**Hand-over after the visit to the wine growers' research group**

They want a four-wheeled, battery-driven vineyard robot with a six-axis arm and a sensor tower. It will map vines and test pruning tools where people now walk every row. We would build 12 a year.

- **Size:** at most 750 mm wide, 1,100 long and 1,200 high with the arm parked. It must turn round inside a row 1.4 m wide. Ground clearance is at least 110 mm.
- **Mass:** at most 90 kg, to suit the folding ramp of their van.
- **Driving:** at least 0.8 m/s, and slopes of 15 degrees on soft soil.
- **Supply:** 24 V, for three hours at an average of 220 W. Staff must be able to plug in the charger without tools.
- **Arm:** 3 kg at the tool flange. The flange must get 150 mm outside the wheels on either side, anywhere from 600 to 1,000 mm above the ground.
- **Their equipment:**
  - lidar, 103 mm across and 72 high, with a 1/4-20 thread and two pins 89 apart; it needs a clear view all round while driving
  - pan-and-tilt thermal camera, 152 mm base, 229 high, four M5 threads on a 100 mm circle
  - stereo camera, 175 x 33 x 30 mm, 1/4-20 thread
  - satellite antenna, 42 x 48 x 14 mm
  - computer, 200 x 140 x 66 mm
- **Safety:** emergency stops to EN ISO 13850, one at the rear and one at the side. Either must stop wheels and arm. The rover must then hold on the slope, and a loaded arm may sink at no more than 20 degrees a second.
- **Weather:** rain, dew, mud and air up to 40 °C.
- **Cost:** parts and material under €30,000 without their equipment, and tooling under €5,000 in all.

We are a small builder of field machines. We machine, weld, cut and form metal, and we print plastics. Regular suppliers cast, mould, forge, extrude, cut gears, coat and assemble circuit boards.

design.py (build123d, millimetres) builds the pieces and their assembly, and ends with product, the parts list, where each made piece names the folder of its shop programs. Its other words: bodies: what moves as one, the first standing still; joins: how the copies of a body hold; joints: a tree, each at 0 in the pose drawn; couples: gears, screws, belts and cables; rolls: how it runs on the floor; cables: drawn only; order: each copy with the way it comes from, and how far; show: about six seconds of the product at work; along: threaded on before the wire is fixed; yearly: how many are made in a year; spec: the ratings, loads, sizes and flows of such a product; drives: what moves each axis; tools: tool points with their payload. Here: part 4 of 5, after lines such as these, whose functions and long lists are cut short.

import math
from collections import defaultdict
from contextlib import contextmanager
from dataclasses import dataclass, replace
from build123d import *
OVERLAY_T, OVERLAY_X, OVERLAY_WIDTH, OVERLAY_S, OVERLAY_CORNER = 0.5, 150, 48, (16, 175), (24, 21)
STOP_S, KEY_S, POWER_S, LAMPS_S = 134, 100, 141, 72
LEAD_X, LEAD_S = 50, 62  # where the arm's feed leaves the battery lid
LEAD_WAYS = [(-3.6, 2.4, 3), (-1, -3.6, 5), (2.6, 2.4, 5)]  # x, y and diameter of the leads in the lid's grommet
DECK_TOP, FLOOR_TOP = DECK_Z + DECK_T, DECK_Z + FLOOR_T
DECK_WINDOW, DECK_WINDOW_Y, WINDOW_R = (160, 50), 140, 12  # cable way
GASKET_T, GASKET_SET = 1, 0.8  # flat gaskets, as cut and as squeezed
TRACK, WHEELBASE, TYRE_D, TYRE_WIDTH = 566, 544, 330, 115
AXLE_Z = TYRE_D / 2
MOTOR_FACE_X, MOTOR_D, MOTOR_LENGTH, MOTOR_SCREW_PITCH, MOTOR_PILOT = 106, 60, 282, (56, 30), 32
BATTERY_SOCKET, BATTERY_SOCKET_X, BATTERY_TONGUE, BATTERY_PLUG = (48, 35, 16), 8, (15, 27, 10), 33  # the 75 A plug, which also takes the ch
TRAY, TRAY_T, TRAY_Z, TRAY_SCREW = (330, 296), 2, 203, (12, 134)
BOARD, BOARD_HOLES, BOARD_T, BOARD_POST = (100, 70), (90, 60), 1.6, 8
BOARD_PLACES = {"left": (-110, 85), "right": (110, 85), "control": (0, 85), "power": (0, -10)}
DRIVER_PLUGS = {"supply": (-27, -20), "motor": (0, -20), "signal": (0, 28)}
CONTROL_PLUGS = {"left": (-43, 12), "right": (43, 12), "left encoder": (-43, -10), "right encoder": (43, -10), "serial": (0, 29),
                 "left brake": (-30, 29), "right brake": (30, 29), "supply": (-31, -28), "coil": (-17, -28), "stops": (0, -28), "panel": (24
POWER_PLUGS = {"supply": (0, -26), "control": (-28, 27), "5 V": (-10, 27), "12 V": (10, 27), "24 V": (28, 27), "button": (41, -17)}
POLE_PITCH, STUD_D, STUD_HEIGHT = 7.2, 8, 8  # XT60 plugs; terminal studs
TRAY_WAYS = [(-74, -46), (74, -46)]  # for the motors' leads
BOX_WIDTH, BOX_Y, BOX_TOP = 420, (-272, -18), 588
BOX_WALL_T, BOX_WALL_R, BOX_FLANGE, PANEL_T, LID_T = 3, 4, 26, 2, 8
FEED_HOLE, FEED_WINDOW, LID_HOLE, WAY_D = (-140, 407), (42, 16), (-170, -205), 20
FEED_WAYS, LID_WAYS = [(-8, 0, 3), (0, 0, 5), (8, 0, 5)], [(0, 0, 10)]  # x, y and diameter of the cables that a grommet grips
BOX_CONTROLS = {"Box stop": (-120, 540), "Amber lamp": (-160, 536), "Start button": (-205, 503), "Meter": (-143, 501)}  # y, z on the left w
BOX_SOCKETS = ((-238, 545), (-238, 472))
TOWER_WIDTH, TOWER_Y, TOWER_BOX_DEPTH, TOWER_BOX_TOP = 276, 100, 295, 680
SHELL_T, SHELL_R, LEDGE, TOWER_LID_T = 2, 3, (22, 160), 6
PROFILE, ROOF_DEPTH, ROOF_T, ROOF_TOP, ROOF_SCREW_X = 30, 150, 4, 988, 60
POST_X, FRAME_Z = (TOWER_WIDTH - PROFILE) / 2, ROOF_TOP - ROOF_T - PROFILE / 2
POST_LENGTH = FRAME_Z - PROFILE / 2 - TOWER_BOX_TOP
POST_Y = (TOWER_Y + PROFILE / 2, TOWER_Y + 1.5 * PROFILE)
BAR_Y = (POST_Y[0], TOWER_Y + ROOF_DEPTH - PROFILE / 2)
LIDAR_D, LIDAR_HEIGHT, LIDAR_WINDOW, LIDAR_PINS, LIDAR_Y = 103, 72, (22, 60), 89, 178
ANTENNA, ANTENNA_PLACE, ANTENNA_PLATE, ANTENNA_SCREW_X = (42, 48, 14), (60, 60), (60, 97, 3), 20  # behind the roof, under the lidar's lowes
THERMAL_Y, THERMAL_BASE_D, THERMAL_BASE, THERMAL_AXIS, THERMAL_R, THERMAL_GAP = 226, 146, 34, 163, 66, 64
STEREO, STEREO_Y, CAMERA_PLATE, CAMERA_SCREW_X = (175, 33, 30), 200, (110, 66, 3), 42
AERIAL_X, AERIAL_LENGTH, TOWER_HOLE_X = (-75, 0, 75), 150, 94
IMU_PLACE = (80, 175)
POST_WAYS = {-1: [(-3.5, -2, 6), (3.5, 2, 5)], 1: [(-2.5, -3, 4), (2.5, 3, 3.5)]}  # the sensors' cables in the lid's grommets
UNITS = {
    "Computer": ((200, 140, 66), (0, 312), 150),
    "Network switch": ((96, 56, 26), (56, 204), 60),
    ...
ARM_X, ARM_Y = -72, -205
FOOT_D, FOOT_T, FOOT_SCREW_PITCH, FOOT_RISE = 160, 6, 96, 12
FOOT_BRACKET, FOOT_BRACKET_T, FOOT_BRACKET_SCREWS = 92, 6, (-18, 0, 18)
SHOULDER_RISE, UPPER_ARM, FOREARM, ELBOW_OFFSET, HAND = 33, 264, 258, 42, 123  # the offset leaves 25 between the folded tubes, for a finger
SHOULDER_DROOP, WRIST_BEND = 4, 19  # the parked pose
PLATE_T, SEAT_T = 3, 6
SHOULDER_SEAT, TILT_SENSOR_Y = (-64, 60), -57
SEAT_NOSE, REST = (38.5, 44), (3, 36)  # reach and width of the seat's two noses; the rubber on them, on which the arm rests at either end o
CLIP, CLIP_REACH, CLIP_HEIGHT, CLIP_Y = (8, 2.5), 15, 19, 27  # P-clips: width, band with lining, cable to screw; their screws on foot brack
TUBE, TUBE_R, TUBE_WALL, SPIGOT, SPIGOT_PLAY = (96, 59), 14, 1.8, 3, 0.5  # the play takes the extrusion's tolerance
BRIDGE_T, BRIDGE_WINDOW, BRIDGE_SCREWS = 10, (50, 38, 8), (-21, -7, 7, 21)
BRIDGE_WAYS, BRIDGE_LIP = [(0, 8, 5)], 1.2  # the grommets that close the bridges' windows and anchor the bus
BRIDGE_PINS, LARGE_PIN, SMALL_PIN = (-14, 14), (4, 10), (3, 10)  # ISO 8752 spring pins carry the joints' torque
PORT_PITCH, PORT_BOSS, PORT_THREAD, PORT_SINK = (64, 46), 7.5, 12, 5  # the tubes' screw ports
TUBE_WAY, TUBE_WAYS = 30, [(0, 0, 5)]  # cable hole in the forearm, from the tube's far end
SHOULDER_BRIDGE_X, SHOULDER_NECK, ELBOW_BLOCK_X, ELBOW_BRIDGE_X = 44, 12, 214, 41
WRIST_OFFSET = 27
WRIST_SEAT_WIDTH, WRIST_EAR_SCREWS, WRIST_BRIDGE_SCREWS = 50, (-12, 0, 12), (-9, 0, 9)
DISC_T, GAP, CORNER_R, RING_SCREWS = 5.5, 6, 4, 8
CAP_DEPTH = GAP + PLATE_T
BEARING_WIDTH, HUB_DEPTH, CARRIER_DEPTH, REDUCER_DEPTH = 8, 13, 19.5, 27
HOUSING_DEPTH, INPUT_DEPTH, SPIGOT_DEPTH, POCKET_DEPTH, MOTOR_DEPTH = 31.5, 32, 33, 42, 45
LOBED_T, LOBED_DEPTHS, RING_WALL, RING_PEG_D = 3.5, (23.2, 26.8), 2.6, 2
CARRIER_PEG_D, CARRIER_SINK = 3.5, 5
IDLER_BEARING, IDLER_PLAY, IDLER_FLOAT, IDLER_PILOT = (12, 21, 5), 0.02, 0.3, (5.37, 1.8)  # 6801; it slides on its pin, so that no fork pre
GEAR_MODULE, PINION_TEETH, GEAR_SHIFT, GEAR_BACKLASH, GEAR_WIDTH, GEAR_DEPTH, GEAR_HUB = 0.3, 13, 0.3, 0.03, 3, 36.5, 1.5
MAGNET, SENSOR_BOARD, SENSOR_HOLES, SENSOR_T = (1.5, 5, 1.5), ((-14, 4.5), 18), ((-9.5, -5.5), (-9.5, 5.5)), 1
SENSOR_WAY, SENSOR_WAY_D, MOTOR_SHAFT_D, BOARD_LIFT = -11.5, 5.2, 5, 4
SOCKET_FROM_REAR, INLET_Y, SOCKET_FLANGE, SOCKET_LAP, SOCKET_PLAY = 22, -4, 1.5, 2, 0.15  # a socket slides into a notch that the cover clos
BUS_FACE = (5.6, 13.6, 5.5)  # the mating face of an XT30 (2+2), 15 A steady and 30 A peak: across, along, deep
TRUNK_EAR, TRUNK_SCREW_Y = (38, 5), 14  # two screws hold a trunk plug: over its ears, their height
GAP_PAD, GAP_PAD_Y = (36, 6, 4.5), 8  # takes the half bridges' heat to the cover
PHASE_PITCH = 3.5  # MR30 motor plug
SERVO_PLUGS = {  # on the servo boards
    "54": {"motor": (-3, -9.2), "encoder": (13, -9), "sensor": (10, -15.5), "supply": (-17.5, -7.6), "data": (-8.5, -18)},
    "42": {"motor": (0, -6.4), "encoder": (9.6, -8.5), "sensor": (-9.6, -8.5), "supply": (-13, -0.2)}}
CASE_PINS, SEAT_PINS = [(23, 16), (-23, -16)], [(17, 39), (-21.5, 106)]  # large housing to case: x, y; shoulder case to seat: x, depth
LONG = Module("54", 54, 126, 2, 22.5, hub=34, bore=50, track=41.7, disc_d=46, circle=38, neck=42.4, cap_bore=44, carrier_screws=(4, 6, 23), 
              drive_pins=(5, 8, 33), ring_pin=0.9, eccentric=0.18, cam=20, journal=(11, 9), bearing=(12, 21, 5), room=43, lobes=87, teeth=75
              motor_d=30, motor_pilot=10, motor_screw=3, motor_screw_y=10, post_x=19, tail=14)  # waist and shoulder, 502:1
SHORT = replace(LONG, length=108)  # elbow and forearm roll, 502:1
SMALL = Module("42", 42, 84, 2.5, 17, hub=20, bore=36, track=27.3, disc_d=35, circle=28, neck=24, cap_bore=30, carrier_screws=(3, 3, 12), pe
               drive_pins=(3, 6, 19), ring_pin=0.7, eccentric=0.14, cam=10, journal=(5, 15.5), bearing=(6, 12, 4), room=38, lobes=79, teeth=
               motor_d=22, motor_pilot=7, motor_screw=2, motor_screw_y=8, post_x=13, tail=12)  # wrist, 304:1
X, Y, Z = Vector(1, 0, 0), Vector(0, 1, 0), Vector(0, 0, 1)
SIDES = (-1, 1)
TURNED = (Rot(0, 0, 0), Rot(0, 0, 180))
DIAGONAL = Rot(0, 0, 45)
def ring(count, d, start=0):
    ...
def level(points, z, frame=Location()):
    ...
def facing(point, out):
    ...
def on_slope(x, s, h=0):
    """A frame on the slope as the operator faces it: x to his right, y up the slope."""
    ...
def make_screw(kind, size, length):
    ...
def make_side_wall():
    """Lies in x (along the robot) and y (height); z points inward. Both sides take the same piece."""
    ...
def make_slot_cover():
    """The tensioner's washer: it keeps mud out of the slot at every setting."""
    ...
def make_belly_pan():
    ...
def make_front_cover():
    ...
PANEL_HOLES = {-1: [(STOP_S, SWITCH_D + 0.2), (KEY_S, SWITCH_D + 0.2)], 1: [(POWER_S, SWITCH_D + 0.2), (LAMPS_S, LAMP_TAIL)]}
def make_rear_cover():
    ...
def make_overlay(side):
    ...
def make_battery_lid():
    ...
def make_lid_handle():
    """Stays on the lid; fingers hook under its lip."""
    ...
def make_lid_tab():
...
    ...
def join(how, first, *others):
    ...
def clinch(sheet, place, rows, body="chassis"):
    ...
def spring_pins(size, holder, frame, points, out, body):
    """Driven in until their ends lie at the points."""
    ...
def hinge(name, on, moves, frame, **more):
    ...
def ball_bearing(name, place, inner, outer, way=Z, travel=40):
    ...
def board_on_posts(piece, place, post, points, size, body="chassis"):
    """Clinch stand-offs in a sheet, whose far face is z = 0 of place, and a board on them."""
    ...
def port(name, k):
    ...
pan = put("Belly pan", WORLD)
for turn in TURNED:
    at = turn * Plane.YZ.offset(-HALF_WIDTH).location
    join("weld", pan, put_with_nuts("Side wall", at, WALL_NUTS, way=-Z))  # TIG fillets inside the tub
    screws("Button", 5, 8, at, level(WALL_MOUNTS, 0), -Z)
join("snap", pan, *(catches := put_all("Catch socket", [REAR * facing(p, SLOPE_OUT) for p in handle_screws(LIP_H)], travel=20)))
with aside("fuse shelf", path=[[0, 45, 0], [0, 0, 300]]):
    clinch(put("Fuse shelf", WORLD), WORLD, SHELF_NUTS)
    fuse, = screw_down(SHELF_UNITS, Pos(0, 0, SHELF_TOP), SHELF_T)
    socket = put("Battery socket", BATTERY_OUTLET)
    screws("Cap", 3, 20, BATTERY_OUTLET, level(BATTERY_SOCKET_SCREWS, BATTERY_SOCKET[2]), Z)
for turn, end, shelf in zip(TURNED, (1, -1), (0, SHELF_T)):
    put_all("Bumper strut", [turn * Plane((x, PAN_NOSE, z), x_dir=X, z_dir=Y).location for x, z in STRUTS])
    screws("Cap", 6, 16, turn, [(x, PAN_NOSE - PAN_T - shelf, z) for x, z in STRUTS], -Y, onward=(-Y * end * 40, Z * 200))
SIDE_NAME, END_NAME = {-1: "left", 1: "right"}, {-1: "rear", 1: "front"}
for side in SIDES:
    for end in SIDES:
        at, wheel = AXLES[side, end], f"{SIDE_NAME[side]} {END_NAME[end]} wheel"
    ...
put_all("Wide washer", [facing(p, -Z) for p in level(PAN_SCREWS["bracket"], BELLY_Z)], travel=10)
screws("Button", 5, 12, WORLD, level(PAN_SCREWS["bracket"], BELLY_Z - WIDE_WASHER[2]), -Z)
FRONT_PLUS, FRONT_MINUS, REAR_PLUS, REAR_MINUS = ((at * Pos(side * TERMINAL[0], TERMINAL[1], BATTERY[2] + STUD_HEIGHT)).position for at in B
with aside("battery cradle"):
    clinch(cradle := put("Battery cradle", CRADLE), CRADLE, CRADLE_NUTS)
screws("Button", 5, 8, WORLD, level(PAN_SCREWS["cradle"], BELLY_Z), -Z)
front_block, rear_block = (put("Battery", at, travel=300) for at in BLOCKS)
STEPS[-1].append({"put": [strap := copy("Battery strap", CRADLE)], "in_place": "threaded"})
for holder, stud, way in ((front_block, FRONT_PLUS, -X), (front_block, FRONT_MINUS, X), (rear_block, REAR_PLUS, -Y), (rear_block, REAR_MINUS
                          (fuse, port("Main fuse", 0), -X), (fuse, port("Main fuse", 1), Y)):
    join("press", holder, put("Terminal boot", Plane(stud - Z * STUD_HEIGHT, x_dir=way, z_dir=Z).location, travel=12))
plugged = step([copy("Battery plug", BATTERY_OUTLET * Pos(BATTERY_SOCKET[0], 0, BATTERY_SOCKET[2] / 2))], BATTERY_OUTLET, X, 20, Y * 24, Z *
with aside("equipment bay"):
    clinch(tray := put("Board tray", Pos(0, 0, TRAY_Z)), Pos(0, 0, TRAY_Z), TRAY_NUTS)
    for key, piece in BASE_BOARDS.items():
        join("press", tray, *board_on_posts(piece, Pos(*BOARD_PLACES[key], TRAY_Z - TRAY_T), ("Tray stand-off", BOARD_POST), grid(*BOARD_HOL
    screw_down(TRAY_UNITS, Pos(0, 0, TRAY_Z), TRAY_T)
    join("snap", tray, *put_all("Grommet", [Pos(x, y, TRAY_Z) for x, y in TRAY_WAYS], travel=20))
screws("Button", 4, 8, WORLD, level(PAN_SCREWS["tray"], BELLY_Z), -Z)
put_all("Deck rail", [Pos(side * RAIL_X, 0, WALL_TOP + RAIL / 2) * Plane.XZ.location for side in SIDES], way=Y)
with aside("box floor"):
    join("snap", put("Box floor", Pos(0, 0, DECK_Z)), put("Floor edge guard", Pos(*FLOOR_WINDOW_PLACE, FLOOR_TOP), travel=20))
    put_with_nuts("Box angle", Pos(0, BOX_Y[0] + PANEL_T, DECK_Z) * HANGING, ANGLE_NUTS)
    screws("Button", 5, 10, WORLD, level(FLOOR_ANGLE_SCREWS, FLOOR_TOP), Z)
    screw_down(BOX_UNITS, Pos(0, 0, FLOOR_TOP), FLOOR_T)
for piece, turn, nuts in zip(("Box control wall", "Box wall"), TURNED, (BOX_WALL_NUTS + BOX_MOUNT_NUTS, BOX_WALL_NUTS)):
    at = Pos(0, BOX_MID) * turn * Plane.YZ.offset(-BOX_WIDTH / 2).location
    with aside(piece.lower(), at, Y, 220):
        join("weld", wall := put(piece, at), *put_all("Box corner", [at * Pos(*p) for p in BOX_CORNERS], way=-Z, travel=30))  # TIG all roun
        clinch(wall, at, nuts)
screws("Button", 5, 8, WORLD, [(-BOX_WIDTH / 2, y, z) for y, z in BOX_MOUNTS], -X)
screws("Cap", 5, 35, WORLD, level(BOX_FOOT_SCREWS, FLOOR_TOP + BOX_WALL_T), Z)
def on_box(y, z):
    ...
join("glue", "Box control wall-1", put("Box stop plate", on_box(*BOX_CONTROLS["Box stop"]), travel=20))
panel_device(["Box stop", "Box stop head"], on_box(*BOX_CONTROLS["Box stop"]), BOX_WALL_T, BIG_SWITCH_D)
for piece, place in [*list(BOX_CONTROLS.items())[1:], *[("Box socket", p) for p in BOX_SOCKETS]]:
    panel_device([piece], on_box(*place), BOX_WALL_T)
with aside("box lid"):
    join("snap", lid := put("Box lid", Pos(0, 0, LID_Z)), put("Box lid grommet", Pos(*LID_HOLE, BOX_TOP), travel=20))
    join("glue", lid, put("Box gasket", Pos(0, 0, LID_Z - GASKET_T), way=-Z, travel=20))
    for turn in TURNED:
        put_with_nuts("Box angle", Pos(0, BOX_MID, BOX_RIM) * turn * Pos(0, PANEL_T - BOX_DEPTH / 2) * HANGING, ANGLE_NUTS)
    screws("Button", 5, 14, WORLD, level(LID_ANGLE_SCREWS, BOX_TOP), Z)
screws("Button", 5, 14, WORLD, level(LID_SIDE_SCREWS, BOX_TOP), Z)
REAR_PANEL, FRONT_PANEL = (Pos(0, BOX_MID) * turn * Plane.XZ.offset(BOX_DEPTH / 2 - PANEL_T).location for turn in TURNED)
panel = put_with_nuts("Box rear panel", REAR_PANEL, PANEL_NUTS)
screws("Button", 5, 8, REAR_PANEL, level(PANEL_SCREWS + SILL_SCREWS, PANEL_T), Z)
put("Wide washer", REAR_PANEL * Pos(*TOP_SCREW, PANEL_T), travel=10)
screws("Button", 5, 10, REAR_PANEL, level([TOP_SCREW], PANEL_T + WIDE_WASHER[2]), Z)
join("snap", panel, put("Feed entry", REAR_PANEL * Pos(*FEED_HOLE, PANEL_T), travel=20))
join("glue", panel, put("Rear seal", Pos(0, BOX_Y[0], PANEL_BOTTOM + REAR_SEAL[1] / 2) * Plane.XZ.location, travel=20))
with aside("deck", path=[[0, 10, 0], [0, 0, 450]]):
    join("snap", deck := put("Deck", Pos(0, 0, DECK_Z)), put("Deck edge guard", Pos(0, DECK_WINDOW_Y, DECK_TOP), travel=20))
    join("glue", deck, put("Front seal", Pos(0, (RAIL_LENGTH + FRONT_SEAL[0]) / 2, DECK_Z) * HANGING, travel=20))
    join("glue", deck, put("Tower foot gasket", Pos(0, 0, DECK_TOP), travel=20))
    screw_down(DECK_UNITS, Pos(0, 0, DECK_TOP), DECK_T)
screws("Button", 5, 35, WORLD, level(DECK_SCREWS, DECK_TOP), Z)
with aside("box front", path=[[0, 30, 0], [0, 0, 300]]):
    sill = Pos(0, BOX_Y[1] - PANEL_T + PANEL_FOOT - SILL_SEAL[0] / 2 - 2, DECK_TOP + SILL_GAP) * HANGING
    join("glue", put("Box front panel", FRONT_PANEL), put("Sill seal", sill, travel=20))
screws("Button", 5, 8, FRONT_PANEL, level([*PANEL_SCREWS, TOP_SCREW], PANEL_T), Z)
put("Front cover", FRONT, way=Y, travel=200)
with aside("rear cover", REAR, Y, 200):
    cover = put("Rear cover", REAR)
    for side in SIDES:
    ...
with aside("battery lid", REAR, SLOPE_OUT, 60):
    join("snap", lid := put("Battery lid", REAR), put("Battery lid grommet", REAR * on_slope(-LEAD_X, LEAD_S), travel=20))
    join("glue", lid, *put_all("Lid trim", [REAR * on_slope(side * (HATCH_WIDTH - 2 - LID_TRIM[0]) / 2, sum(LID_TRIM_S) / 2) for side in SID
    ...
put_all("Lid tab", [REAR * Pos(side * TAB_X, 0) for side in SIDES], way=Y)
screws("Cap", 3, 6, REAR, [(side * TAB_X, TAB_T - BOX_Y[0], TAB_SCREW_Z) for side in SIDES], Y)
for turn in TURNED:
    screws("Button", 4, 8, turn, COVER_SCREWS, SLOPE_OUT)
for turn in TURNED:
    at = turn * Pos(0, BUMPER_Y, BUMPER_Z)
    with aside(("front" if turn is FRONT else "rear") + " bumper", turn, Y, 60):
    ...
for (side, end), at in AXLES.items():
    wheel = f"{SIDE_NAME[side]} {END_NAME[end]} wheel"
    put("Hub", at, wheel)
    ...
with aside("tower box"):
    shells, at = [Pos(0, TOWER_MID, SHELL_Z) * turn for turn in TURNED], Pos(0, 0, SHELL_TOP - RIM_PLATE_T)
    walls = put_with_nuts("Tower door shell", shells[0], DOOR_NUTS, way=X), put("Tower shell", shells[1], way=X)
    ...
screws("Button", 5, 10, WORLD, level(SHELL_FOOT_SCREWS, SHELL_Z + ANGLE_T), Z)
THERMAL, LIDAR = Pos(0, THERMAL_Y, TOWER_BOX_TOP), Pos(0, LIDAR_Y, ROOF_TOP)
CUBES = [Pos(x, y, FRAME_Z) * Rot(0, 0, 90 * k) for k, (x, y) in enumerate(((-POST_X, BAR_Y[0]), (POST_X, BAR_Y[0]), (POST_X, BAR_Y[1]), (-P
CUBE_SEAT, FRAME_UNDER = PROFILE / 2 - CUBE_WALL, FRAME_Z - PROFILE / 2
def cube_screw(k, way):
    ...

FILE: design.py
with aside("tower"):
    lid = put("Tower lid", Pos(0, 0, TOWER_BOX_TOP - TOWER_LID_T))
    join("glue", lid, put("Tower lid gasket", Pos(0, 0, TOWER_BOX_TOP - TOWER_LID_T - GASKET_T), way=-Z, travel=20))
    for side, way in zip(SIDES, TOWER_WAYS):
        join("snap", lid, put(f"{SIDE_NAME[side].title()} tower grommet", Pos(*way, TOWER_BOX_TOP), travel=20))
    for x, y in POSTS:
        put("Tower post", Pos(x, y, TOWER_BOX_TOP + POST_LENGTH / 2))
    screws("Button", 8, 20, WORLD, level(POSTS, TOWER_BOX_TOP - TOWER_LID_T), -Z)
    thermal = step([copy("Thermal camera base", THERMAL), copy("Thermal camera yoke", THERMAL, "thermal yoke"),
                    copy("Thermal camera head", THERMAL * Pos(0, 0, THERMAL_AXIS), "thermal head")], WORLD, Z, 300)
    screws("Button", 5, 12, THERMAL, level(THERMAL_SCREWS, -TOWER_LID_T), -Z)
    put_all("Aerial", [Pos(x, POST_Y[0], TOWER_BOX_TOP) for x in AERIAL_X])
    for k, y in enumerate(BAR_Y):
        with aside(("near", "far")[k] + " roof bar", WORLD, (Z, Y)[k], 60):
            put("Roof cross bar", Pos(0, y, FRAME_Z) * Plane.YZ.location)
            for side in SIDES:
                put("Slot nut", Pos(side * ROOF_SCREW_X, y, FRAME_Z + PROFILE / 2), way=X * side, travel=90)
                if k:
                    put("Slot nut", Pos(side * CAMERA_SCREW_X, y, FRAME_UNDER) * Rot(180, 0, 0), way=X * side, travel=90)
            if not k:
                put_all("Slot nut", [Pos(x, y, FRAME_UNDER) * Rot(180, 0, 0) for x, _ in ANTENNA_SCREWS], way=X, travel=90)
            for n, way in ((2 * k, X), (2 * k + 1, Y)):
                put("Corner cube", CUBES[n], way=-way)
                cube_screw(n, way)
            if k:
                put("Camera plate", Pos(0, 0, FRAME_UNDER - CAMERA_PLATE[2]), way=-Z)
                screws("Button", 4, 10, WORLD, level(CAMERA_SCREWS, FRAME_UNDER - CAMERA_PLATE[2]), -Z)
                put("Stereo camera", Pos(0, STEREO_Y, FRAME_UNDER - CAMERA_PLATE[2]), way=-Z)
                put("Tripod screw", Pos(0, STEREO_Y, FRAME_UNDER), travel=15)
            else:
                plate = put("Antenna plate", Pos(0, 0, FRAME_UNDER - ANTENNA_PLATE[2]), way=-Z)
                screws("Button", 4, 10, WORLD, level(ANTENNA_SCREWS, FRAME_UNDER - ANTENNA_PLATE[2]), -Z)
                join("glue", plate, put("Satellite antenna", Pos(*ANTENNA_PLACE, FRAME_UNDER)))
        if not k:
            cube_screw(0, -Z), cube_screw(1, -Z)
            put_all("Roof side bar", [Pos(side * POST_X, sum(BAR_Y) / 2, FRAME_Z) * Plane.XZ.location for side in SIDES], way=Y)
        cube_screw(2 * k, Y), cube_screw(2 * k + 1, X)
    with aside("roof"):
        put("Roof", Pos(0, 0, ROOF_TOP - ROOF_T))
        lidar = step([copy("Lidar base", LIDAR), copy("Lidar rotor", LIDAR, "lidar rotor"), copy("Lidar window", LIDAR)], WORLD, Z, 60)
        put("Tripod screw", LIDAR * facing((0, 0, -ROOF_T), -Z), travel=15)
        put("Inertial unit", Pos(*IMU_PLACE, ROOF_TOP - ROOF_T), way=-Z)
        screws("Button", 4, 10, Pos(*IMU_PLACE), level(IMU_SCREWS, ROOF_TOP), Z)
    screws("Button", 4, 10, WORLD, level(ROOF_SCREWS, ROOF_TOP), Z)
screws("Button", 4, 12, WORLD, level(SHELL_TOP_SCREWS, TOWER_BOX_TOP), Z)
# The lid's leads are plugged in through the door, which goes on last; they are unplugged there before the lid or the box is lifted.
with aside("tower door", at := shells[0] * DOOR_FRAME * Pos(0, 0, GASKET_SET), Z, 60):
    join("glue", put("Tower door", at), put("Door gasket", at * Pos(0, 0, -GASKET_T), way=-Z, travel=20))
screws("Button", 4, 8, at, level(DOOR_SCREWS, SHELL_T), Z)
hinge("lidar spin", "chassis", "lidar rotor", LIDAR * Pos(0, 0, LIDAR_WINDOW[0] + 6))
hinge("thermal pan", "chassis", "thermal yoke", THERMAL * Pos(0, 0, THERMAL_BASE + 5))
hinge("thermal tilt", "thermal yoke", "thermal head", THERMAL * facing((0, 0, THERMAL_AXIS), X), range=[-90, 90])
DRIVES += [{"joint": "lidar spin", "by": lidar[:2], "rated": 0.02, "peak": 0.05, "speed": 3600},
           {"joint": "thermal pan", "by": thermal[:2], "rated": 0.5, "peak": 1, "speed": 60},
           {"joint": "thermal tilt", "by": thermal[1:], "rated": 0.5, "peak": 1, "speed": 60}]

# ---------------------------------------------------------------- arm: each link's frame has x along the link and z up
FOOT = Pos(ARM_X, ARM_Y, BOX_TOP)
WAIST = FOOT * Pos(0, 0, FOOT_T + WAIST_HEIGHT)
UPPER = WAIST * Pos(0, 0, SHOULDER_RISE) * Rot(0, SHOULDER_DROOP, 0)
ELBOW = UPPER * Pos(UPPER_ARM, 0, ELBOW_OFFSET)
FORE = ELBOW * Rot(0, 0, 180)
FORE_LINE = FORE * Pos(0, 0, ELBOW_OFFSET)
WRIST = FORE_LINE * Pos(FOREARM, 0, 0)
PALM = WRIST * Rot(0, WRIST_BEND, 0)
ALONG, BESIDE = Plane.YZ.location, Plane.XZ.location

# name: size, frame, the links it joins, the output's angle, range, rated and peak torque
# Ranges count from the parked pose: the shoulder swings 94 degrees each way from upright, and the elbow opens from doubled back to 45 past straight.
# The controller opens the elbow before it sweeps shoulder or wrist, and keeps the arm off the box and the tower.
SERVOS = {
    "waist": (LONG, WAIST, "chassis", "turret", 0, (-180, 180), 44, 70),
    "shoulder": (LONG, WAIST * Pos(0, -LONG.span / 2, SHOULDER_RISE) * BESIDE, "turret", "upper arm", -SHOULDER_DROOP, (0, 180 + 2 * SHOULDER_DROOP), 44, 70),
    "elbow": (SHORT, ELBOW * Plane((0, SHORT.span / 2, 0), x_dir=X, z_dir=Y).location * Rot(0, 0, ELBOW_ROLL), "upper arm", "forearm", 0, (0, 225), 25, 40),
    "forearm roll": (SHORT, WRIST * Pos(-WRIST_OFFSET, 0, 0) * ALONG, "forearm", "wrist", 0, (-180, 180), 25, 40),
    "wrist pitch": (SMALL, WRIST * Plane((0, -SMALL.span / 2, 0), x_dir=-Z, z_dir=-Y).location, "wrist", "hand", -WRIST_BEND, (WRIST_BEND - 90, WRIST_BEND + 90), 5, 8),
    "tool roll": (SMALL, PALM * Plane((HAND, 0, 0), x_dir=-Z, z_dir=X).location, "hand", "tool", 0, (-180, 180), 5, 8),
}
KIND = {LONG: "54 long", SHORT: "54 short", SMALL: "42"}
SOCKET_KIND = {LONG: "Trunk socket", SHORT: "Bus socket", SMALL: "Wrist socket"}
SERVO_POST = ("Module stand-off", PLATE_T + BOARD_LIFT)


def bus(name, k=0):
    """The frame of a module's socket; its y points to the rear."""
    m, at = SERVOS[name][:2]
    side, y = sockets(m)[k]
    return at * Plane((side * m.side / 2, y, SOCKET_FROM_REAR - m.length), x_dir=-Y * side, z_dir=X * side).location


def servo(name, cap=None):
    """Builds one module from its gear housing outward, all but its cover, with its joints and its drive."""
    m, at, fixed, moving, angle, span, rated, peak = SERVOS[name]
    shaft, rotor, size, kind = f"{name} input", f"{name} rotor", m.size, KIND[m]
    out, cam, diagonal = at * Rot(0, 0, angle), at * Rot(0, 0, -m.lobes * angle), at * DIAGONAL
    motor_at, rollers = diagonal * Pos(m.centres, 0, -MOTOR_DEPTH), at * Pos(0, 0, -CAP_DEPTH - BEARING_WIDTH)
    discs = [Pos((cam * Pos(side * m.eccentric, 0, -depth)).position - at.position) * out * turn for side, depth, turn in zip((1, -1), LOBED_DEPTHS, TURNED)]

    housing = put(f"Gear housing {size}", at, fixed)
    if m.large:
        spring_pins(LARGE_PIN, housing, at, level(CASE_PINS, -HOUSING_DEPTH - CASE_PIN_PROUD), -Z, fixed)
    join("press", housing, ball_bearing("Large input bearing" if m.large else "Input bearing", at * Pos(0, 0, -INPUT_DEPTH), shaft, fixed)[1])
    reducer = [copy(f"Pin ring {size}", at, fixed), copy(f"Eccentric shaft {size}", cam, shaft),
               *[copy(f"{('Front', 'Rear')[k]} lobed disc {size}", p, f"{name} disc {k + 1}") for k, p in enumerate(discs)]]
    _, eccentric, *lobed = step(reducer, at, Z, 40)
    join("press", eccentric, wheel := put(f"Gear wheel {size}", diagonal * Pos(0, 0, -GEAR_DEPTH) * Rot(0, 0, 180 / m.teeth), shaft, -Z, 20))
    carrier = put(f"Pin carrier {size}", out, moving, travel=40)  # it covers the shaft's front end, which stands on the anvil while the wheel is pressed on
    join("glue", carrier, put("Sensor magnet", at * Pos(0, 0, -MAGNET_DEPTH - MAGNET[2]), moving, -Z, 20))
    ball_bearing(f"Output bearing {size}", rollers, moving, fixed)
    put(cap or f"Module cap {size}", at * Pos(0, 0, -CAP_DEPTH), fixed)
    disc = put(f"Output disc {size}", out, moving)
    if m.large:
        spring_pins(SMALL_PIN, disc, out, level(ring_pins(m), PLATE_T), Z, moving)
    screws("Cap", m.carrier_screws[0], 14, out, level(carrier_screws(m), -CARRIER_SINK), Z, moving)
    with aside(f"{name} motor", at, -Z, 30):
        case = put(f"Motor case {kind}", at, fixed)
        motor = step([copy(f"Motor {kind}", motor_at, fixed), copy(f"Motor rotor {kind}", motor_at * Rot(0, 0, 180), rotor)], at, -Z, 110)
        screws("Cap", m.motor_screw, 6, diagonal, level(motor_screws(m), -POCKET_DEPTH), Z, fixed)
        put("Angle sensor board", diagonal * Pos(0, 0, -POCKET_DEPTH), fixed)
        screws("Cap", 2, 4, diagonal, level(SENSOR_HOLES, SENSOR_T - POCKET_DEPTH), Z, fixed)
        for k in range(len(sockets(m))):
            socket = put(SOCKET_KIND[m], bus(name, k), fixed, Y, 45)
            plug = put("Trunk plug" if m is LONG else "Bus plug", bus(name, k) * Pos(0, 0, SOCKET_FLANGE), fixed, travel=20)
            if m is LONG:
                screws("Button", 3, 8, bus(name, k), level(TRUNK_SCREWS, SOCKET_FLANGE + TRUNK_EAR[1]), Z, fixed)
            else:
                join("press", socket, plug)  # it latches, and a thumb frees it
    screws("Cap", 3, 30, at, level(m.corners, -GAP), Z, fixed)

    hinge(name, fixed, moving, at * Pos(0, 0, -CAP_DEPTH - BEARING_WIDTH / 2), range=list(span), **({"after": {"elbow": 90}} if name not in ("waist", "elbow") else {}))
    hinge(shaft, fixed, shaft, at * Pos(0, 0, m.bearing[2] / 2 - INPUT_DEPTH))
    hinge(rotor, fixed, rotor, motor_at)
    COUPLES.append({"follows": shaft, "drive": name, "ratio": -m.lobes, "between": [eccentric, carrier], "unit": True})
    COUPLES.append({"follows": rotor, "drive": shaft, "ratio": -m.teeth / PINION_TEETH, "between": [motor[1], wheel]})
    for k, place in enumerate(discs):
        hinge(disc := f"{name} disc {k + 1}", shaft, disc, place * Pos(0, 0, LOBED_T / 2))
        COUPLES.append({"follows": disc, "drive": name, "ratio": m.lobes + 1, "between": [lobed[k], carrier], "unit": True})
    DRIVES.append({"joint": name, "by": motor, "rated": rated, "peak": peak, "speed": 180})


def close_servo(name, cover=None, idler=False, blanked=False, rear_screws=True):
    """The leads are plugged into the board outside the case, and their loops fold in beside the motor."""
    m, at, fixed, moving, angle = SERVOS[name][:5]
    rear, back = at * Pos(0, 0, -m.length), at * Rot(0, 0, angle) * Pos(0, 0, -m.length) * HANGING
    with aside(f"{name} cover", at, -Z, 30):
        clinch(plate := put(cover or f"Module cover {m.size}", rear, fixed), rear, IDLER_NUTS * (idler or blanked), fixed)
        if m.large:
            join("glue", plate, put("Gap pad", rear * Pos(0, GAP_PAD_Y, PLATE_T), fixed, travel=20))
        join("press", plate, *board_on_posts(f"Servo board {m.size}", rear, SERVO_POST, board_posts(m), 2.5, fixed))
    if rear_screws:
        screws("Cap", 3, 8, rear, level(m.corners, 0), -Z, fixed)
    if blanked:  # a screw keeps the rain out of the idler's hole
        screws("Button", 4, 6, back, [(0, 0, 0)], Z, fixed)
    if idler:
        with aside(f"{name} idler", back, Z, 20):
            join("press", put(f"Idler disc {m.size}", back, moving), ball_bearing("Idler bearing", back * Pos(0, 0, GAP - IDLER_BEARING[2]), fixed, moving)[1])
        put("Idler pin", back, fixed, travel=20)
        screws("Button", 4, 12, back, [(0, 0, IDLER_TOP)], Z, fixed)


def cheek(piece, m, frame, body, side, kind="Black"):
    """A side plate of a pitch joint: on the output disc, side -1, or on the idler."""
    put(piece, frame * Pos(0, side * (m.span + PLATE_T) / 2, 0) * BESIDE, body, -Z * side)
    screws(kind, 3, 8, frame * BESIDE, level(ring(RING_SCREWS, m.circle), -side * (m.span / 2 + PLATE_T)), -Z * side, body)
    if m.large and side < 0:  # closes the disc's jacking thread
        screws(kind, 3, 6, frame * BESIDE, [(0, 0, m.span / 2)], Z, body)


def side_screws(frame, span, body, points, side):
    screws("Black", 3, 10, frame * BESIDE, level(points, -side * (span / 2 + PLATE_T)), -Z * side, body)


@contextmanager
def in_fork(name, piece, m, frame, points, near_kind="Black"):
    """A link is laid against the plate on the output disc, and the idler's plate goes on last."""
    cheek(piece, m, frame, name, -1, near_kind)
    with aside(name, frame, Y, m.span + 20):
        yield
    side_screws(frame, m.span, name, points, -1)
    cheek(piece, m, frame, name, 1)
    side_screws(frame, m.span, name, points, 1)


def put_bridge(piece, at, body, width, way=Z, neck=0, turn=WORLD):
    """With its pins, and the grommet that is pushed into its window from the tube's side."""
    with aside(piece.lower(), at, way, 60):
        join("press", bridge := put(piece, at, body), put("Bridge grommet", at * turn * Pos(0, 0, BRIDGE_T + neck), body, travel=20))
        for side in SIDES:
            spring_pins(LARGE_PIN, bridge, at, bridge_pins(side * (width / 2 + PLATE_T)), X * side, body)


def clip(d, point, out, toward, body="chassis"):
    """A P-clip whose screw enters at the point. Gives two places on its cable, one at each end."""
    at = Plane(point, x_dir=toward, z_dir=out).location
    put(f"Cable clip {d}", at, body, travel=20)
    screws("Button", 4, 8, at, [(0, 0, 2)], Z, body)
    return [(at * Pos(CLIP_REACH, side * CLIP[0], d / 2 + CLIP[1])).position for side in SIDES]


with aside("foot"):
    put("Foot", FOOT)
    put_all("Foot bracket", [FOOT * turn * Pos(0, -LONG.side / 2, FOOT_T) * BESIDE for turn in TURNED], way=Y)
    screws("Sunk", 4, 16, FOOT, level(FOOT_UNDER_SCREWS, 0), -Z)
screws("Button", 6, 12, FOOT, level(FOOT_SCREWS, FOOT_T), Z)
with aside("waist module"):
    servo("waist")
    close_servo("waist", blanked=True)
for side in SIDES:
    screws("Cap", 3, 10, WAIST, side_holes(side, FOOT_BRACKET_T), Y * side)
TRUNK_CLIP, LOOP_CLIP = (clip(d, FOOT.position + Vector(-LONG.side / 2, side * FOOT_BRACKET_Y, FOOT_T + CLIP_HEIGHT), -X, Z) for d, side in zip((10, 8), SIDES))

with aside("shoulder seat"):
    seat = put("Shoulder seat", WAIST, "turret")
    spring_pins(SMALL_PIN, seat, WAIST, level(SEAT_PIN_PLACES, SMALL_PIN[1]), Z, "turret")
    for turn in TURNED:
        join("glue", seat, put("Arm rest", WAIST * turn * Pos(SEAT_NOSE[0], 0, SEAT_T / 2) * ALONG, "turret", travel=20))
    put("Tilt sensor", WAIST * Pos(0, TILT_SENSOR_Y), "turret", -Z, 15)
screws("Sunk", 3, 10, WAIST, level(ring(RING_SCREWS, LONG.circle), SEAT_T), Z, "turret")
with aside("shoulder module"):
    servo("shoulder")
    close_servo("shoulder", idler=True)
screws("Cap", 3, 10, WAIST, level(SEAT_SCREWS, 0), -Z, "turret")
TURRET_CLIP = clip(8, WAIST.position + Vector(-LONG.side / 2, CLIP_Y, SEAT_T / 2), -X, Y, "turret")

with in_fork("upper arm", "Shoulder plate", LONG, UPPER, SHOULDER_PLATE_END[0], "Cap"):
    put_bridge("Shoulder bridge", at := UPPER * Pos(SHOULDER_BRIDGE_X, 0, 0) * ALONG, "upper arm", LONG.span, neck=SHOULDER_NECK)
    put("Upper arm tube", UPPER * Pos(UPPER_TUBE[0], 0, 0) * ALONG, "upper arm")
    screws("Black", 4, 25, at, level(PORTS, PORT_SINK), -Z, "upper arm")
    put_bridge("Elbow block", at := UPPER * Pos(ELBOW_BLOCK_X + BRIDGE_T, 0, 0) * ALONG * HANGING, "upper arm", TUBE[0], -Z, turn=TURNED[1])
    screws("Black", 4, 16, at, level(PORTS, PORT_SINK), -Z, "upper arm")
with aside("elbow module", ELBOW, Y, SHORT.span + 20):  # by its cap's ear; the cover's ear goes on last
    servo("elbow", "Elbow cap")
side_screws(ELBOW, TUBE[0], "upper arm", elbow_cheek()[1], 1)
close_servo("elbow", "Elbow cover", idler=True)
side_screws(ELBOW, TUBE[0], "upper arm", elbow_cheek()[1], -1)

with in_fork("forearm", "Elbow plate", SHORT, FORE, ELBOW_PLATE_END[0]):
    servo("forearm roll", "Forearm nose")
    close_servo("forearm roll")
    with aside("forearm tube", FORE, -X, 130):
        tube = put("Forearm tube", FORE_LINE * Pos(FORE_TUBE[0], 0, 0) * ALONG, "forearm")
        join("snap", tube, put("Forearm grommet", FORE_LINE * facing((FORE_TUBE[1] - TUBE_WAY, -TUBE[0] / 2, 0), -Y), "forearm", travel=20))
        join("glue", tube, put("Arm sign", FORE_LINE * Pos(sum(FORE_TUBE) / 2, 0, TUBE[1] / 2), "forearm", travel=20))
    screws("Button", 4, 12, SERVOS["forearm roll"][1], level(PORTS, -GAP), Z, "forearm")
    put_bridge("Elbow bridge", at := FORE_LINE * Pos(ELBOW_BRIDGE_X, 0, 0) * ALONG, "forearm", SHORT.span, -Z)
    screws("Black", 4, 16, at, level(PORTS, PORT_SINK), -Z, "forearm")
    put("Wrist seat", at := SERVOS["forearm roll"][1], "wrist")
    screws("Sunk", 3, 10, at, level(ring(RING_SCREWS, SHORT.circle), SEAT_T), Z, "wrist")

WRIST_EAR_PLACES = [(-WRIST_EAR, z) for z in WRIST_EAR_SCREWS]
with aside("wrist module", WRIST, -Y, SMALL.span + 20):
    servo("wrist pitch", "Wrist cap")
side_screws(WRIST, WRIST_SEAT_LENGTH, "wrist", WRIST_EAR_PLACES, -1)
close_servo("wrist pitch", "Wrist cover", idler=True)
side_screws(WRIST, WRIST_SEAT_LENGTH, "wrist", WRIST_EAR_PLACES, 1)
with in_fork("hand", "Wrist plate", SMALL, PALM, WRIST_PLATE_SCREWS):
    servo("tool roll")
    close_servo("tool roll", rear_screws=False)
    put("Wrist bridge", at := PALM * Pos(WRIST_BRIDGE_X, 0, 0) * ALONG, "hand", -Z)
    screws("Cap", 3, 14, at, level(SMALL.corners, 0), -Z, "hand")
put("Tool plate", TOOL := PALM * Pos(HAND, 0, 0) * ALONG, "tool")
screws("Black", 3, 8, TOOL, level(ring(RING_SCREWS, SMALL.circle), PLATE_T), Z, "tool")

# ---------------------------------------------------------------- wiring
LEAD, LIVE, DATA, BLUE = "black rubber", "red rubber", "grey rubber", "#2a62c9 rubber"


def cable(d, finish, *route, radius=0):
    """A route of corners, each rounded off; a body's name in it holds for the corners that follow."""
    body, corners = "chassis", []
    for item in route:
        if isinstance(item, str):
            body = item
        else:
            corners.append((body, Vector(item)))
    runs = [b - a for (_, a), (_, b) in zip(corners, corners[1:])]
    through = [(*corners[0], runs[0])]
    for k, (body, corner) in enumerate(corners[1:-1]):
        before, after = runs[k], runs[k + 1]
        wanted = (radius or 3.5 * d) * math.tan(math.radians(before.get_angle(after)) / 2)
        back = min(max(wanted, d), before.length * (0.48 if k else 0.9), after.length * (0.48 if k + 2 < len(runs) else 0.9))
        through += [(body, corner - before.normalized() * back, before), (body, corner + after.normalized() * back, after)]
    through.append((*corners[-1], runs[-1]))
    CABLES.append({"d": d, "finish": finish, "through": [[body, xyz(point), xyz(way.normalized())] for body, point, way in through]})


def on(frame, *points):
    return [(frame * Pos(p)).position for p in points]


def up(point, z):
    """From a terminal straight up to a height."""
    return [Vector(point), Vector(point.X, point.Y, z)]


def down(point, z):
    return up(point, z)[::-1]


def lug(stud, way, run):
    """Sideways off a stud."""
    start = stud + way * STUD_D / 2 - Z * STUD_HEIGHT / 2
    return [start, start + way * run]


def into(name, k, lead=30, x=0):
    """Straight into a unit's socket."""
    return [port(name, k) + Vector(x, -lead, 0), port(name, k) + X * x]


def coil(name, side):
    """A contactor's coil terminal, on its lid."""
    return (port(name, 0) + port(name, 1)) / 2 + Vector(0, side * 15, -STUD_HEIGHT)

def plug(board, name, pole=0):
    x, y = {"control": CONTROL_PLUGS, "power": POWER_PLUGS}.get(board, DRIVER_PLUGS)[name]
    return Vector(*BOARD_PLACES[board], TRAY_Z - TRAY_T + BOARD_POST + BOARD_T) + Vector(x + pole * POLE_PITCH / 2, y, 0)


def behind(place, x=0, depth=30):
    """Out of the back of a panel device."""
    return on(place, (x, 0, -depth), (x, 0, -depth - 22))


def bus_lead(name, x, y, run=14, k=0, along=0, clipped=0):
    """Out of one side of a module's plug; a clipped cable of that diameter leaves in line with its clip."""
    w, length, h = plug_size(SERVOS[name][0])
    z = CLIP[1] + clipped / 2 if clipped else SOCKET_FLANGE + h / 2
    return on(bus(name, k), *[(x * (w / 2 + out), y * (length / 2 + out) + along, z) for out in (0, run)])


# Supply: two 12.8 V 30 Ah blocks in series (768 Wh) -> main fuse 60 A -> battery plug -> junction block; 10 mm2. The charger takes the plug's place.
#   Electronics and brakes take 118 W, driving on soil at 1 m/s 125 W, the working arm 60 W. Two thirds driving is 220 W, or 86% of the charge in 3 hours.
#   drive rail   24 V, 42 A peak: main contactor -> two wheel driver boards (held to 21 A each) -> gear motors; 6 mm2 and XT60 plugs
#   arm rail     24 V, 27 A at rated load: arm fuse 30 A -> arm contactor -> bus hub, whose shunt regulator takes braking energy above 30 V.
#                Its 20 A outlet feeds waist and shoulder (2.5 mm2); its 10 A outlet feeds the elbow and the three axes beyond (1 mm2).
#                Each module's servo board drives its motor and limits its current (15 A on the long ones, 8.5 A on the short ones),
#                through an MR30 plug (15 A steady, 30 A peak) and 1.5 mm2 leads. A socket carries its own module's current; the trunk runs through the plugs.
#                The tilt sensor is tapped at the shoulder's plug through a 0.5 A resettable fuse.
#   power board  switched on by the power button: 24 V 5 A for the computer and the arm controller; 24 V 1.85 A for the control board, coils and brakes;
#                12 V 3 A for lidar, thermal camera and network switch; 5 V 3 A as a spare outlet; each has a resettable fuse rated 30 V
# Signals: the wheel encoders, the drivers' current and rail signals and the lamp panel go to the control board, which talks to the computer.
#   Each module's motor encoder, Hall sensors (brushless motors) and angle sensor go to its servo board; modules and tilt sensor share one RS-485 bus.
#   Stereo camera, inertial unit and satellite antenna go to the computer; lidar and thermal camera to the network switch.
# Stop circuit, in two channels: key switch, panel stop and box stop lie in the feed of both contactors' coils and both wheel brakes, and each
#   stop's second contact lies in their return; both coils hang on the control board, which reads both channels and won't start if they differ.
#   Either contact of either button cuts wheels and arm and lets the springs apply the brakes (1 N m x 79 a side, against 17 N m on a slope of
#   15 degrees); the computers stay on. The drive rail is precharged before its contactor closes, and one that stays live with the loop open keeps
#   the rover from starting. The start button rearms the arm, by way of the computer and the control board.
#   The arm has no friction brakes. A large servo board that loses its supply brakes its motor through limiters that pass 5 A a phase, whatever the
#   speed: a stop from 180 degrees a second puts 67 N m on the shoulder's gears, which bear 70. The loaded arm then sinks at 16 degrees a second
#   or less, on to a rest on either side. The wrist's boards brake through resistors, with 8 N m at most against 10. There are no fans.
# Every board is conformally coated; plugs and test pads are masked. On a board, no lead fits a socket whose voltage would harm it:
#   the 24, 12 and 5 V outlets are VH, XT30 and XH; the control board's supply and stop loop are VH; a wheel driver's two XT60 are of opposite gender.
# Signal leads, the stop loop, the power board's outlets and the arm's bus have several cores and are drawn as one; lugs are left out
PLUS, MINUS = port("Junction block", 0), port("Junction block", 1)


def battery_lead(x, pole, run):
    return on(BATTERY_OUTLET, (x, 8 * pole, BATTERY_SOCKET[2] / 2), (x + run, 8 * pole, BATTERY_SOCKET[2] / 2))


cable(6, LIVE, *lug(FRONT_PLUS, -X, 22), (0, -282, 314), *lug(REAR_MINUS, X, 22)[::-1])
cable(6, LIVE, *lug(REAR_PLUS, -Y, 28), *lug(port("Main fuse", 1), Y, 36)[::-1])
cable(6, LIVE, *lug(port("Main fuse", 0), -X, 24), *battery_lead(0, 1, -12)[::-1])
cable(6, LEAD, *lug(FRONT_MINUS, X, 24), (-10, -290, 328), (34, -312, 328), (34, -362, 289), (40, -360, 206), *battery_lead(0, -1, -20)[::-1])
for pole, finish, stud, z in ((1, LIVE, PLUS, 316), (-1, LEAD, MINUS, 300)):
    lead = battery_lead(BATTERY_SOCKET[0] + BATTERY_PLUG, pole, 50 + 6 * pole)
    cable(6, finish, *lead, (lead[1].X, -170 + 6 * pole, 226), (-80, -140 + 6 * pole, z), *down(stud, z))
cable(6, LIVE, *up(PLUS, 305), *down(port("Main contactor", 1), 305))
for pole, finish, stud in ((1, LIVE, PLUS), (-1, LEAD, MINUS)):
    cable(5, finish, *up(stud, 268 + 4 * pole), *down(plug("power", "supply", pole), 268 + 4 * pole))
for side, board in SIDE_NAME.items():
    cable(5, LIVE, *up(port("Main contactor", 0), 300 - 8 * side), *down(plug(board, "supply", 1), 300 - 8 * side))
    cable(5, LEAD, *up(MINUS, 284 + 4 * side), *down(plug(board, "supply", -1), 284 + 4 * side))
    way, tail = Vector(*TRAY_WAYS[side > 0], 0), Vector(side * (MOTOR_FACE_X - MOTOR_D / 2 - 2), WHEELBASE / 2 - MOTOR_LENGTH, AXLE_Z)
    for pole, finish in zip(SIDES, (LEAD, LIVE)):
        shift = Vector(2.8 * pole, -2, 0)
        cable(4.5, finish, tail + X * shift.X, way + shift + Z * AXLE_Z, way + shift + Z * (250 - 4 * pole), *down(plug(board, "motor", pole), 250 - 4 * pole))
    for name, finish, x, z in (("encoder", DATA, 2 * side, 232), ("brake", LEAD, -2 * side, 244)):
        cable(3, finish, tail + Vector(x, 0, 14), way + Vector(x, 3.8, AXLE_Z + 14), way + Vector(x, 3.8, z), *down(plug("control", f"{board} {name}"), z))
    cable(3, DATA, *up(plug("control", board), 236), *down(plug(board, "signal"), 236))
cable(3, DATA, *up(plug("power", "control"), 240), *down(plug("control", "supply"), 240))
for pole, finish in zip(SIDES, (LEAD, LIVE)):
    cable(2, finish, *up(plug("control", "coil") - X * 1.25 * pole, 282 - 3 * pole), *down(coil("Main contactor", pole), 282 - 3 * pole))

# the panel on the rear cover
PANEL = {s: REAR * on_slope(side * OVERLAY_X, s, OVERLAY_T) for side in SIDES for s, _ in PANEL_HOLES[side]}
cable(3, LIVE, *up(plug("control", "stops") - X * 2.5, 258), (-60, -40, 258), (-150, -40, 258), *behind(PANEL[KEY_S], -3)[::-1])
cable(3, LIVE, *behind(PANEL[KEY_S], 3), *behind(PANEL[STOP_S], -3)[::-1])
cable(3, DATA, *up(plug("power", "button"), 250), (140, -60, 250), *behind(PANEL[POWER_S])[::-1])
cable(3, DATA, *up(plug("control", "panel"), 242), (146, -60, 242), *behind(PANEL[LAMPS_S], depth=10)[::-1])

# the arm's feed and the stop loop: up from a drip loop beside the fuse shelf, out through the lid's sealing grommet, and into the box
LID_WAY, FEED = REAR * on_slope(-LEAD_X, LEAD_S), REAR_PANEL * Pos(*FEED_HOLE, PANEL_T)
BOX_DEVICES = {name: on_box(*place) for name, place in BOX_CONTROLS.items()}


def feed(k):
    (x, y, _), fan = LEAD_WAYS[k], FEED_WAYS[k][0]
    return [*on(LID_WAY, (x, y, -26), (x, y, 22), (x - 55 + fan, y + 55, 24)), *on(FEED, (fan, 0, 30), (fan, 0, -34))]


def through_floor(x, y, *heights):
    return [Vector(*FLOOR_WINDOW_PLACE, z) + Vector(x, y, 0) for z in heights]


cable(5, LIVE, *up(PLUS, 290), (-105, -150, 290), (-105, -350, 250), *feed(1), (-140, -215, 450), *down(port("Arm fuse", 0), 450))
cable(5, LEAD, *up(MINUS, 278), (-112, -158, 278), (-112, -356, 242), *feed(2), *into("Bus hub", 1, 48, 3))
cable(3, LIVE, *behind(PANEL[STOP_S], 3), (-110, -352, 262), *feed(0), (-150, -200, 520), *behind(BOX_DEVICES["Box stop"], 4)[::-1])
cable(3, LIVE, *behind(BOX_DEVICES["Box stop"], -4), *through_floor(-12, 8, 520, 335), *down(plug("control", "stops") + X * 2.5, 335))
for pole, finish in zip(SIDES, (LEAD, LIVE)):
    top, under = 484 + 4 * pole, 346 + 3 * pole
    cable(2, finish, *up(coil("Arm contactor", pole), top), *through_floor(-3 * pole, 11, top, under), *down(plug("control", "arm coil") - X * 1.25 * pole, under))
cable(5, LIVE, *up(port("Arm fuse", 1), 475), *down(port("Arm contactor", 1), 475))
cable(5, LIVE, *up(port("Arm contactor", 0), 505), (-17, -225, 470), *into("Bus hub", 1, 36, -3))
cable(4, LEAD, *up(plug("power", "24 V"), 338), *through_floor(12, -8, 338, 455), (50, -205, 455), *into("Arm controller", 0))
for k, place in enumerate([*list(BOX_DEVICES.values())[1:], *[on_box(*p) for p in BOX_SOCKETS]]):
    cable(3, DATA, *behind(place), (-40, -236 - 4 * k, 500 - 6 * k), *into("Arm controller", 1 + min(k // 2 + k // 4, 2), 34 + 6 * k))

# the tower
WINDOW = Vector(0, DECK_WINDOW_Y - 12, 0)


def through_deck(x, z):
    return [WINDOW + Vector(x, 0, 300), WINDOW + Vector(x, 0, z)]


def tower_way(side, k):
    return [Vector(*TOWER_WAYS[side > 0], z) + Vector(*POST_WAYS[side][k][:2]) for z in (TOWER_BOX_TOP + 40, TOWER_BOX_TOP - 60)]


cable(4, LEAD, *up(plug("power", "24 V"), 275), *through_deck(16, 430), *into("Computer", 5, 60))
cable(4, DATA, *up(plug("control", "serial"), 270), *through_deck(0, 430), *into("Computer", 4, 60))
for x, name, k in ((-42, "Lidar interface", 2), (26, "Network switch", 0)):
    cable(4, LEAD, *up(plug("power", "12 V"), 266), *through_deck(x, port(name, k).Z), port(name, k))
cable(4, BLUE, *into("Arm controller", 5)[::-1], (150, -215, 470), *through_floor(0, 0, 470, 345), (-18, 128, 345), (-18, 128, 430), *into("Computer", 3, 60))
cable(4, BLUE, *into("Lidar interface", 1, 34)[::-1], (-30, 142, 450), (20, 142, 450), *into("Network switch", 1, 36))
cable(4, BLUE, *into("Network switch", 2, 36)[::-1], (66, 148, 426), *into("Computer", 6, 40))
cable(4, BLUE, *up(Vector(4, THERMAL_Y, TOWER_BOX_TOP), 560), (86, 130, 470), *into("Network switch", 3, 48))
cable(4, LEAD, *up(plug("power", "12 V"), 266), *through_deck(-8, 490), *down(Vector(-4, THERMAL_Y, TOWER_BOX_TOP), 560))
for x in AERIAL_X:
    cable(2.5, LEAD, *up(Vector(x, POST_Y[0], TOWER_BOX_TOP - 9), 600), *down(Vector(*UNITS["Network switch"][1], DECK_TOP + 26) + Vector(x / 5 + 14, -20, 0), 480))
cable(6, LEAD, *on(LIDAR, (0, -LIDAR_D / 2 - 10, LIDAR_WINDOW[0] / 2), (-4, -96, LIDAR_WINDOW[0] / 2)), (-100, 78, 905), (-102, 110, 800), *tower_way(-1, 0),
      (-82, 125, 470), *into("Lidar interface", 0, 50), radius=70)
cable(5, LEAD, (-30, STEREO_Y - STEREO[1] / 2, FRAME_UNDER - 18), (-40, 150, FRAME_UNDER - 20), (-94, 140, 880), *tower_way(-1, 1), (-60, 160, 480), *into("Computer", 1, 60), radius=70)
cable(4, LEAD, *on(Pos(*ANTENNA_PLACE, FRAME_UNDER), (ANTENNA[0] / 2, 0, 7), (44, 2, 7)), (100, 86, 880), (98, 104, 790), *tower_way(1, 0), (60, 160, 480), *into("Computer", 7, 40), radius=60)
cable(3.5, BLUE, (*IMU_PLACE, ROOF_TOP - ROOF_T - 16), (84, 185, 940), (150, 200, 944), (168, 186, 984), (146, 152, 992), (146, 168, 940), (99, 168, 936),
      *tower_way(1, 1), (80, 165, 480), *into("Computer", 8, 40), radius=20)

# the arm's bus, from module to module, with a slack loop at each joint
WAY_X, WAY_Z = FORE_TUBE[1] - TUBE_WAY, BRIDGE_WAYS[0][1]
cable(10, LEAD, *into("Bus hub", 0, 42)[::-1], (-60, -222, 500), (*LID_HOLE, 500), (*LID_HOLE, 706), (-150, -276, 706), TRUNK_CLIP[1] - Y * 50,
      bus_lead("waist", -1, 0, clipped=10)[0], radius=32)  # it stays outside the circle that the tilt sensor sweeps
cable(3, DATA, *into("Arm controller", 4, 44)[::-1], *into("Bus hub", 2, 39))
cable(8, LEAD, bus_lead("waist", 1, 0, clipped=8)[0], LOOP_CLIP[0] + Y * 50, (-172, -100, 636), (-196, -160, 664), "turret", TURRET_CLIP[0] - Z * 56,
      bus_lead("shoulder", -1, 0, along=4, clipped=8)[0], radius=26)  # a clip holds each end of the loop that the waist drags round
cable(2.5, DATA, "turret", *on(WAIST, (-11, TILT_SENSOR_Y, -28), (-35, TILT_SENSOR_Y, -28), (-35, -34, 12)), *bus_lead("shoulder", -1, 0, 11, along=-6)[::-1])
cable(5, LEAD, "turret", *bus_lead("shoulder", 1, 0, 15), *on(WAIST, (-34, 66, SHOULDER_RISE + 40), (35, 57, SHOULDER_RISE + 40)), "upper arm",
      *on(UPPER, (41, 0, WAY_Z), (110, 0, WAY_Z), (170, 0, -WAY_Z), (UPPER_ARM - 20, 0, -WAY_Z)), *bus_lead("elbow", 0, -1, 6, 1)[::-1])
cable(5, LEAD, "upper arm", *bus_lead("elbow", 0, -1, 22), *on(ELBOW, (30, 12, 76)), "forearm", *on(FORE_LINE, (8, -4, 28), (37, 0, WAY_Z), (62, 0, WAY_Z)),
      *bus_lead("forearm roll", 0, 1, 26, 1)[::-1])
cable(5, LEAD, "forearm", *bus_lead("forearm roll", 0, -1, 6), *on(FORE_LINE, (WAY_X, -29.8, 0), (WAY_X, -80, 0), (WAY_X - 34, -82, -50),
      (WAY_X + 20, -82, -96), (FOREARM - 14, -82, -40), (FOREARM, -70, 36)), "wrist", *bus_lead("wrist pitch", 0, -1, 30)[::-1], radius=15)
cable(5, LEAD, "wrist", *bus_lead("wrist pitch", 1, 0, 20), *on(WRIST, (26, -52, 34)), "hand", *bus_lead("tool roll", -1, 0, 48)[::-1])


def module_leads(m, at, body):
    """Inside a module every lead ends in a plug, and loops back far enough for the cover to come 50 mm off."""
    plugs, board, socket = SERVO_PLUGS[m.size], SERVO_POST[1] + BOARD_T - m.length, SOCKET_FROM_REAR - m.length
    loop, inlet, free = min(socket + 30, -MOTOR_DEPTH - 5), BUS_FACE[2] + 1 - SOCKET_FLANGE - m.side / 2, m.wall + 7 - m.side / 2
    motor = (DIAGONAL * Pos(m.centres, 0, socket)).position
    phases = [("motor", LIVE, 2.2, -X, k) for k in (-1, 0, 1)] if m.large else [("motor", LIVE, 2, -X, 0)]
    for name, finish, d, way, k in (*phases, ("encoder", DATA, 2, Vector(-1, -1).normalized(), 0)):
        (x, y), tail = plugs[name], motor + way.rotate(Axis.Z, -10 * k) * m.motor_d / 2
        turn, x, top = tail + way * (3 - k) * d, x - PHASE_PITCH * k, loop + 2.4 * k
        cable(d, finish, body, *on(at, tail, turn + Z * 2 * d, (turn.X, turn.Y, top), (x, min(y, -8), top), (x, y, board)), radius=3 * d)
    cable(1.2, DATA, body, *on(at * DIAGONAL, (SENSOR_WAY, 0, -POCKET_DEPTH), (SENSOR_WAY, 0, -MOTOR_DEPTH - 5)),
          *on(at, (free + 1, free + 1, (loop + socket) / 2), (*plugs["sensor"], socket), (*plugs["sensor"], board)))
    for name, finish, d, y in (("supply", LIVE, 4.4 if m.large else 2, 1), ("data", DATA, 1.2, -2)):
        if name in plugs:
            cable(d, finish, body, *on(at, (inlet, y, socket), (free + 1, y, socket), (free, y + 9, socket + 8), (free, y + 9, loop), (*plugs[name], loop), (*plugs[name], board)), radius=3 * d)
    if m is SHORT:  # the two sockets are one harness
        cable(3, LIVE, body, *on(at, (-inlet, INLET_Y, socket), (16, -16, socket + 6), (-12, -18, socket + 12), (inlet, -2, socket)))


for module, place, carrier, *_ in SERVOS.values():
    module_leads(module, place, carrier)


def copies(name, shape):
    return [place * shape for place in PLACES[name]]


def copies_of_screw(name):
    return copies(name, make_screw(*SCREWS[name]))


if __name__ == "__main__":
    assembly = Compound(children=[
        *copies("Belly pan", make_belly_pan()),  # Belly pan
        *copies("Side wall", make_side_wall()),  # Side wall
        *copies("Front cover", make_front_cover()),  # Front cover
        *copies("Rear cover", make_rear_cover()),  # Rear cover
        *copies("Left overlay", make_overlay(-1)),  # Left overlay
        *copies("Right overlay", make_overlay(1)),  # Right overlay
        *copies("Battery lid", make_battery_lid()),  # Battery lid
        *copies("Lid handle", make_lid_handle()),  # Lid handle
        *copies("Lid tab", make_lid_tab()),  # Lid tab
        *copies("Bumper", make_bumper()),  # Bumper
        *copies("Bumper strut", make_bumper_strut()),  # Bumper strut
        *copies("Deck rail", make_deck_rail()),  # Deck rail
        *copies("Deck", make_deck()),  # Deck
        *copies("Slot cover", make_slot_cover()),  # Slot cover
        *copies("Battery cradle", make_battery_cradle()),  # Battery cradle
        *copies("Fuse shelf", make_fuse_shelf()),  # Fuse shelf
        *copies("Board tray", make_board_tray()),  # Board tray
        *copies("Motor bracket", make_motor_bracket()),  # Motor bracket
        *copies("Motor shim", make_motor_shim()),  # Motor shim
        *copies("Wheel driver board", make_base_board()),  # Wheel driver board
        *copies("Control board", make_base_board()),  # Control board
        *copies("Power board", make_base_board()),  # Power board
        *copies("Axle housing", make_axle_housing()),  # Axle housing
        *copies("Axle", make_axle()),  # Axle
        *copies("Bearing spacer", make_bearing_spacer()),  # Bearing spacer
        *copies("Hub", make_hub()),  # Hub
        *copies("Rim half", make_rim_half()),  # Rim half
        *copies("Box floor", make_box_floor()),  # Box floor
        *copies("Box control wall", make_box_wall(controls=True)),  # Box control wall
        *copies("Box wall", make_box_wall(controls=False)),  # Box wall
        *copies("Box rear panel", make_box_panel(rear=True)),  # Box rear panel
        *copies("Box front panel", make_box_panel(rear=False)),  # Box front panel
        *copies("Box angle", make_box_angle()),  # Box angle
        *copies("Box lid", make_box_lid()),  # Box lid
        *copies("Box corner", make_box_corner()),  # Box corner
        *copies("Box gasket", make_box_gasket()),  # Box gasket
        *copies("Tower shell", make_tower_shell(door=False)),  # Tower shell
        *copies("Tower door shell", make_tower_shell(door=True)),  # Tower door shell
        *copies("Tower door", make_tower_door()),  # Tower door
        *copies("Door gasket", make_tower_door(gasket=True)),  # Door gasket
        *copies("Tower rim", make_tower_rim()),  # Tower rim
        *copies("Tower lid gasket", make_tower_gasket(foot=False)),  # Tower lid gasket
        *copies("Tower foot gasket", make_tower_gasket(foot=True)),  # Tower foot gasket
        *copies("Tower foot", make_tower_foot()),  # Tower foot
        *copies("Tower lid", make_tower_lid()),  # Tower lid
        *copies("Tower post", make_tower_bar(POST_LENGTH)),  # Tower post
        *copies("Roof cross bar", make_tower_bar(TOWER_WIDTH - 2 * PROFILE)),  # Roof cross bar
        *copies("Roof side bar", make_tower_bar(ROOF_DEPTH - 2 * PROFILE)),  # Roof side bar
        *copies("Roof", make_roof()),  # Roof
        *copies("Camera plate", make_camera_plate()),  # Camera plate
        *copies("Antenna plate", make_antenna_plate()),  # Antenna plate

        *copies("Gear housing 54", make_gear_housing(LONG)),  # Gear housing 54
        *copies("Output disc 54", make_output_disc(LONG)),  # Output disc 54
        *copies("Gear wheel 54", make_gear_wheel(LONG)),  # Gear wheel 54
        *copies("Module cap 54", make_end_plate(LONG, cover=False)),  # Module cap 54
        *copies("Module cover 54", make_end_plate(LONG, cover=True)),  # Module cover 54
        *copies("Idler disc 54", make_idler_disc(LONG)),  # Idler disc 54
        *copies("Servo board 54", make_servo_board(LONG)),  # Servo board 54
        *copies("Gear housing 42", make_gear_housing(SMALL)),  # Gear housing 42
        *copies("Output disc 42", make_output_disc(SMALL)),  # Output disc 42
        *copies("Gear wheel 42", make_gear_wheel(SMALL)),  # Gear wheel 42
        *copies("Module cap 42", make_end_plate(SMALL, cover=False)),  # Module cap 42
        *copies("Module cover 42", make_end_plate(SMALL, cover=True)),  # Module cover 42
        *copies("Idler disc 42", make_idler_disc(SMALL)),  # Idler disc 42
        *copies("Servo board 42", make_servo_board(SMALL)),  # Servo board 42
        *copies("Motor case 54 long", make_motor_case(LONG)),  # Motor case 54 long
        *copies("Motor case 54 short", make_motor_case(SHORT)),  # Motor case 54 short
        *copies("Motor case 42", make_motor_case(SMALL)),  # Motor case 42
        *copies("Angle sensor board", make_sensor_board()),  # Angle sensor board
        *copies("Idler pin", make_idler_pin()),  # Idler pin
        *copies("Foot", make_foot()),  # Foot
        *copies("Foot bracket", make_foot_bracket()),  # Foot bracket
        *copies("Shoulder seat", make_shoulder_seat()),  # Shoulder seat
        *copies("Shoulder plate", make_shoulder_plate()),  # Shoulder plate
        *copies("Shoulder bridge", make_bridge(LONG.span, SHOULDER_NECK)),  # Shoulder bridge
        *copies("Elbow block", make_bridge(TUBE[0])),  # Elbow block
        *copies("Elbow cap", make_end_plate(SHORT, cover=False, ear="elbow")),  # Elbow cap
        *copies("Elbow cover", make_end_plate(SHORT, cover=True, ear="elbow")),  # Elbow cover
        *copies("Elbow plate", make_elbow_plate()),  # Elbow plate
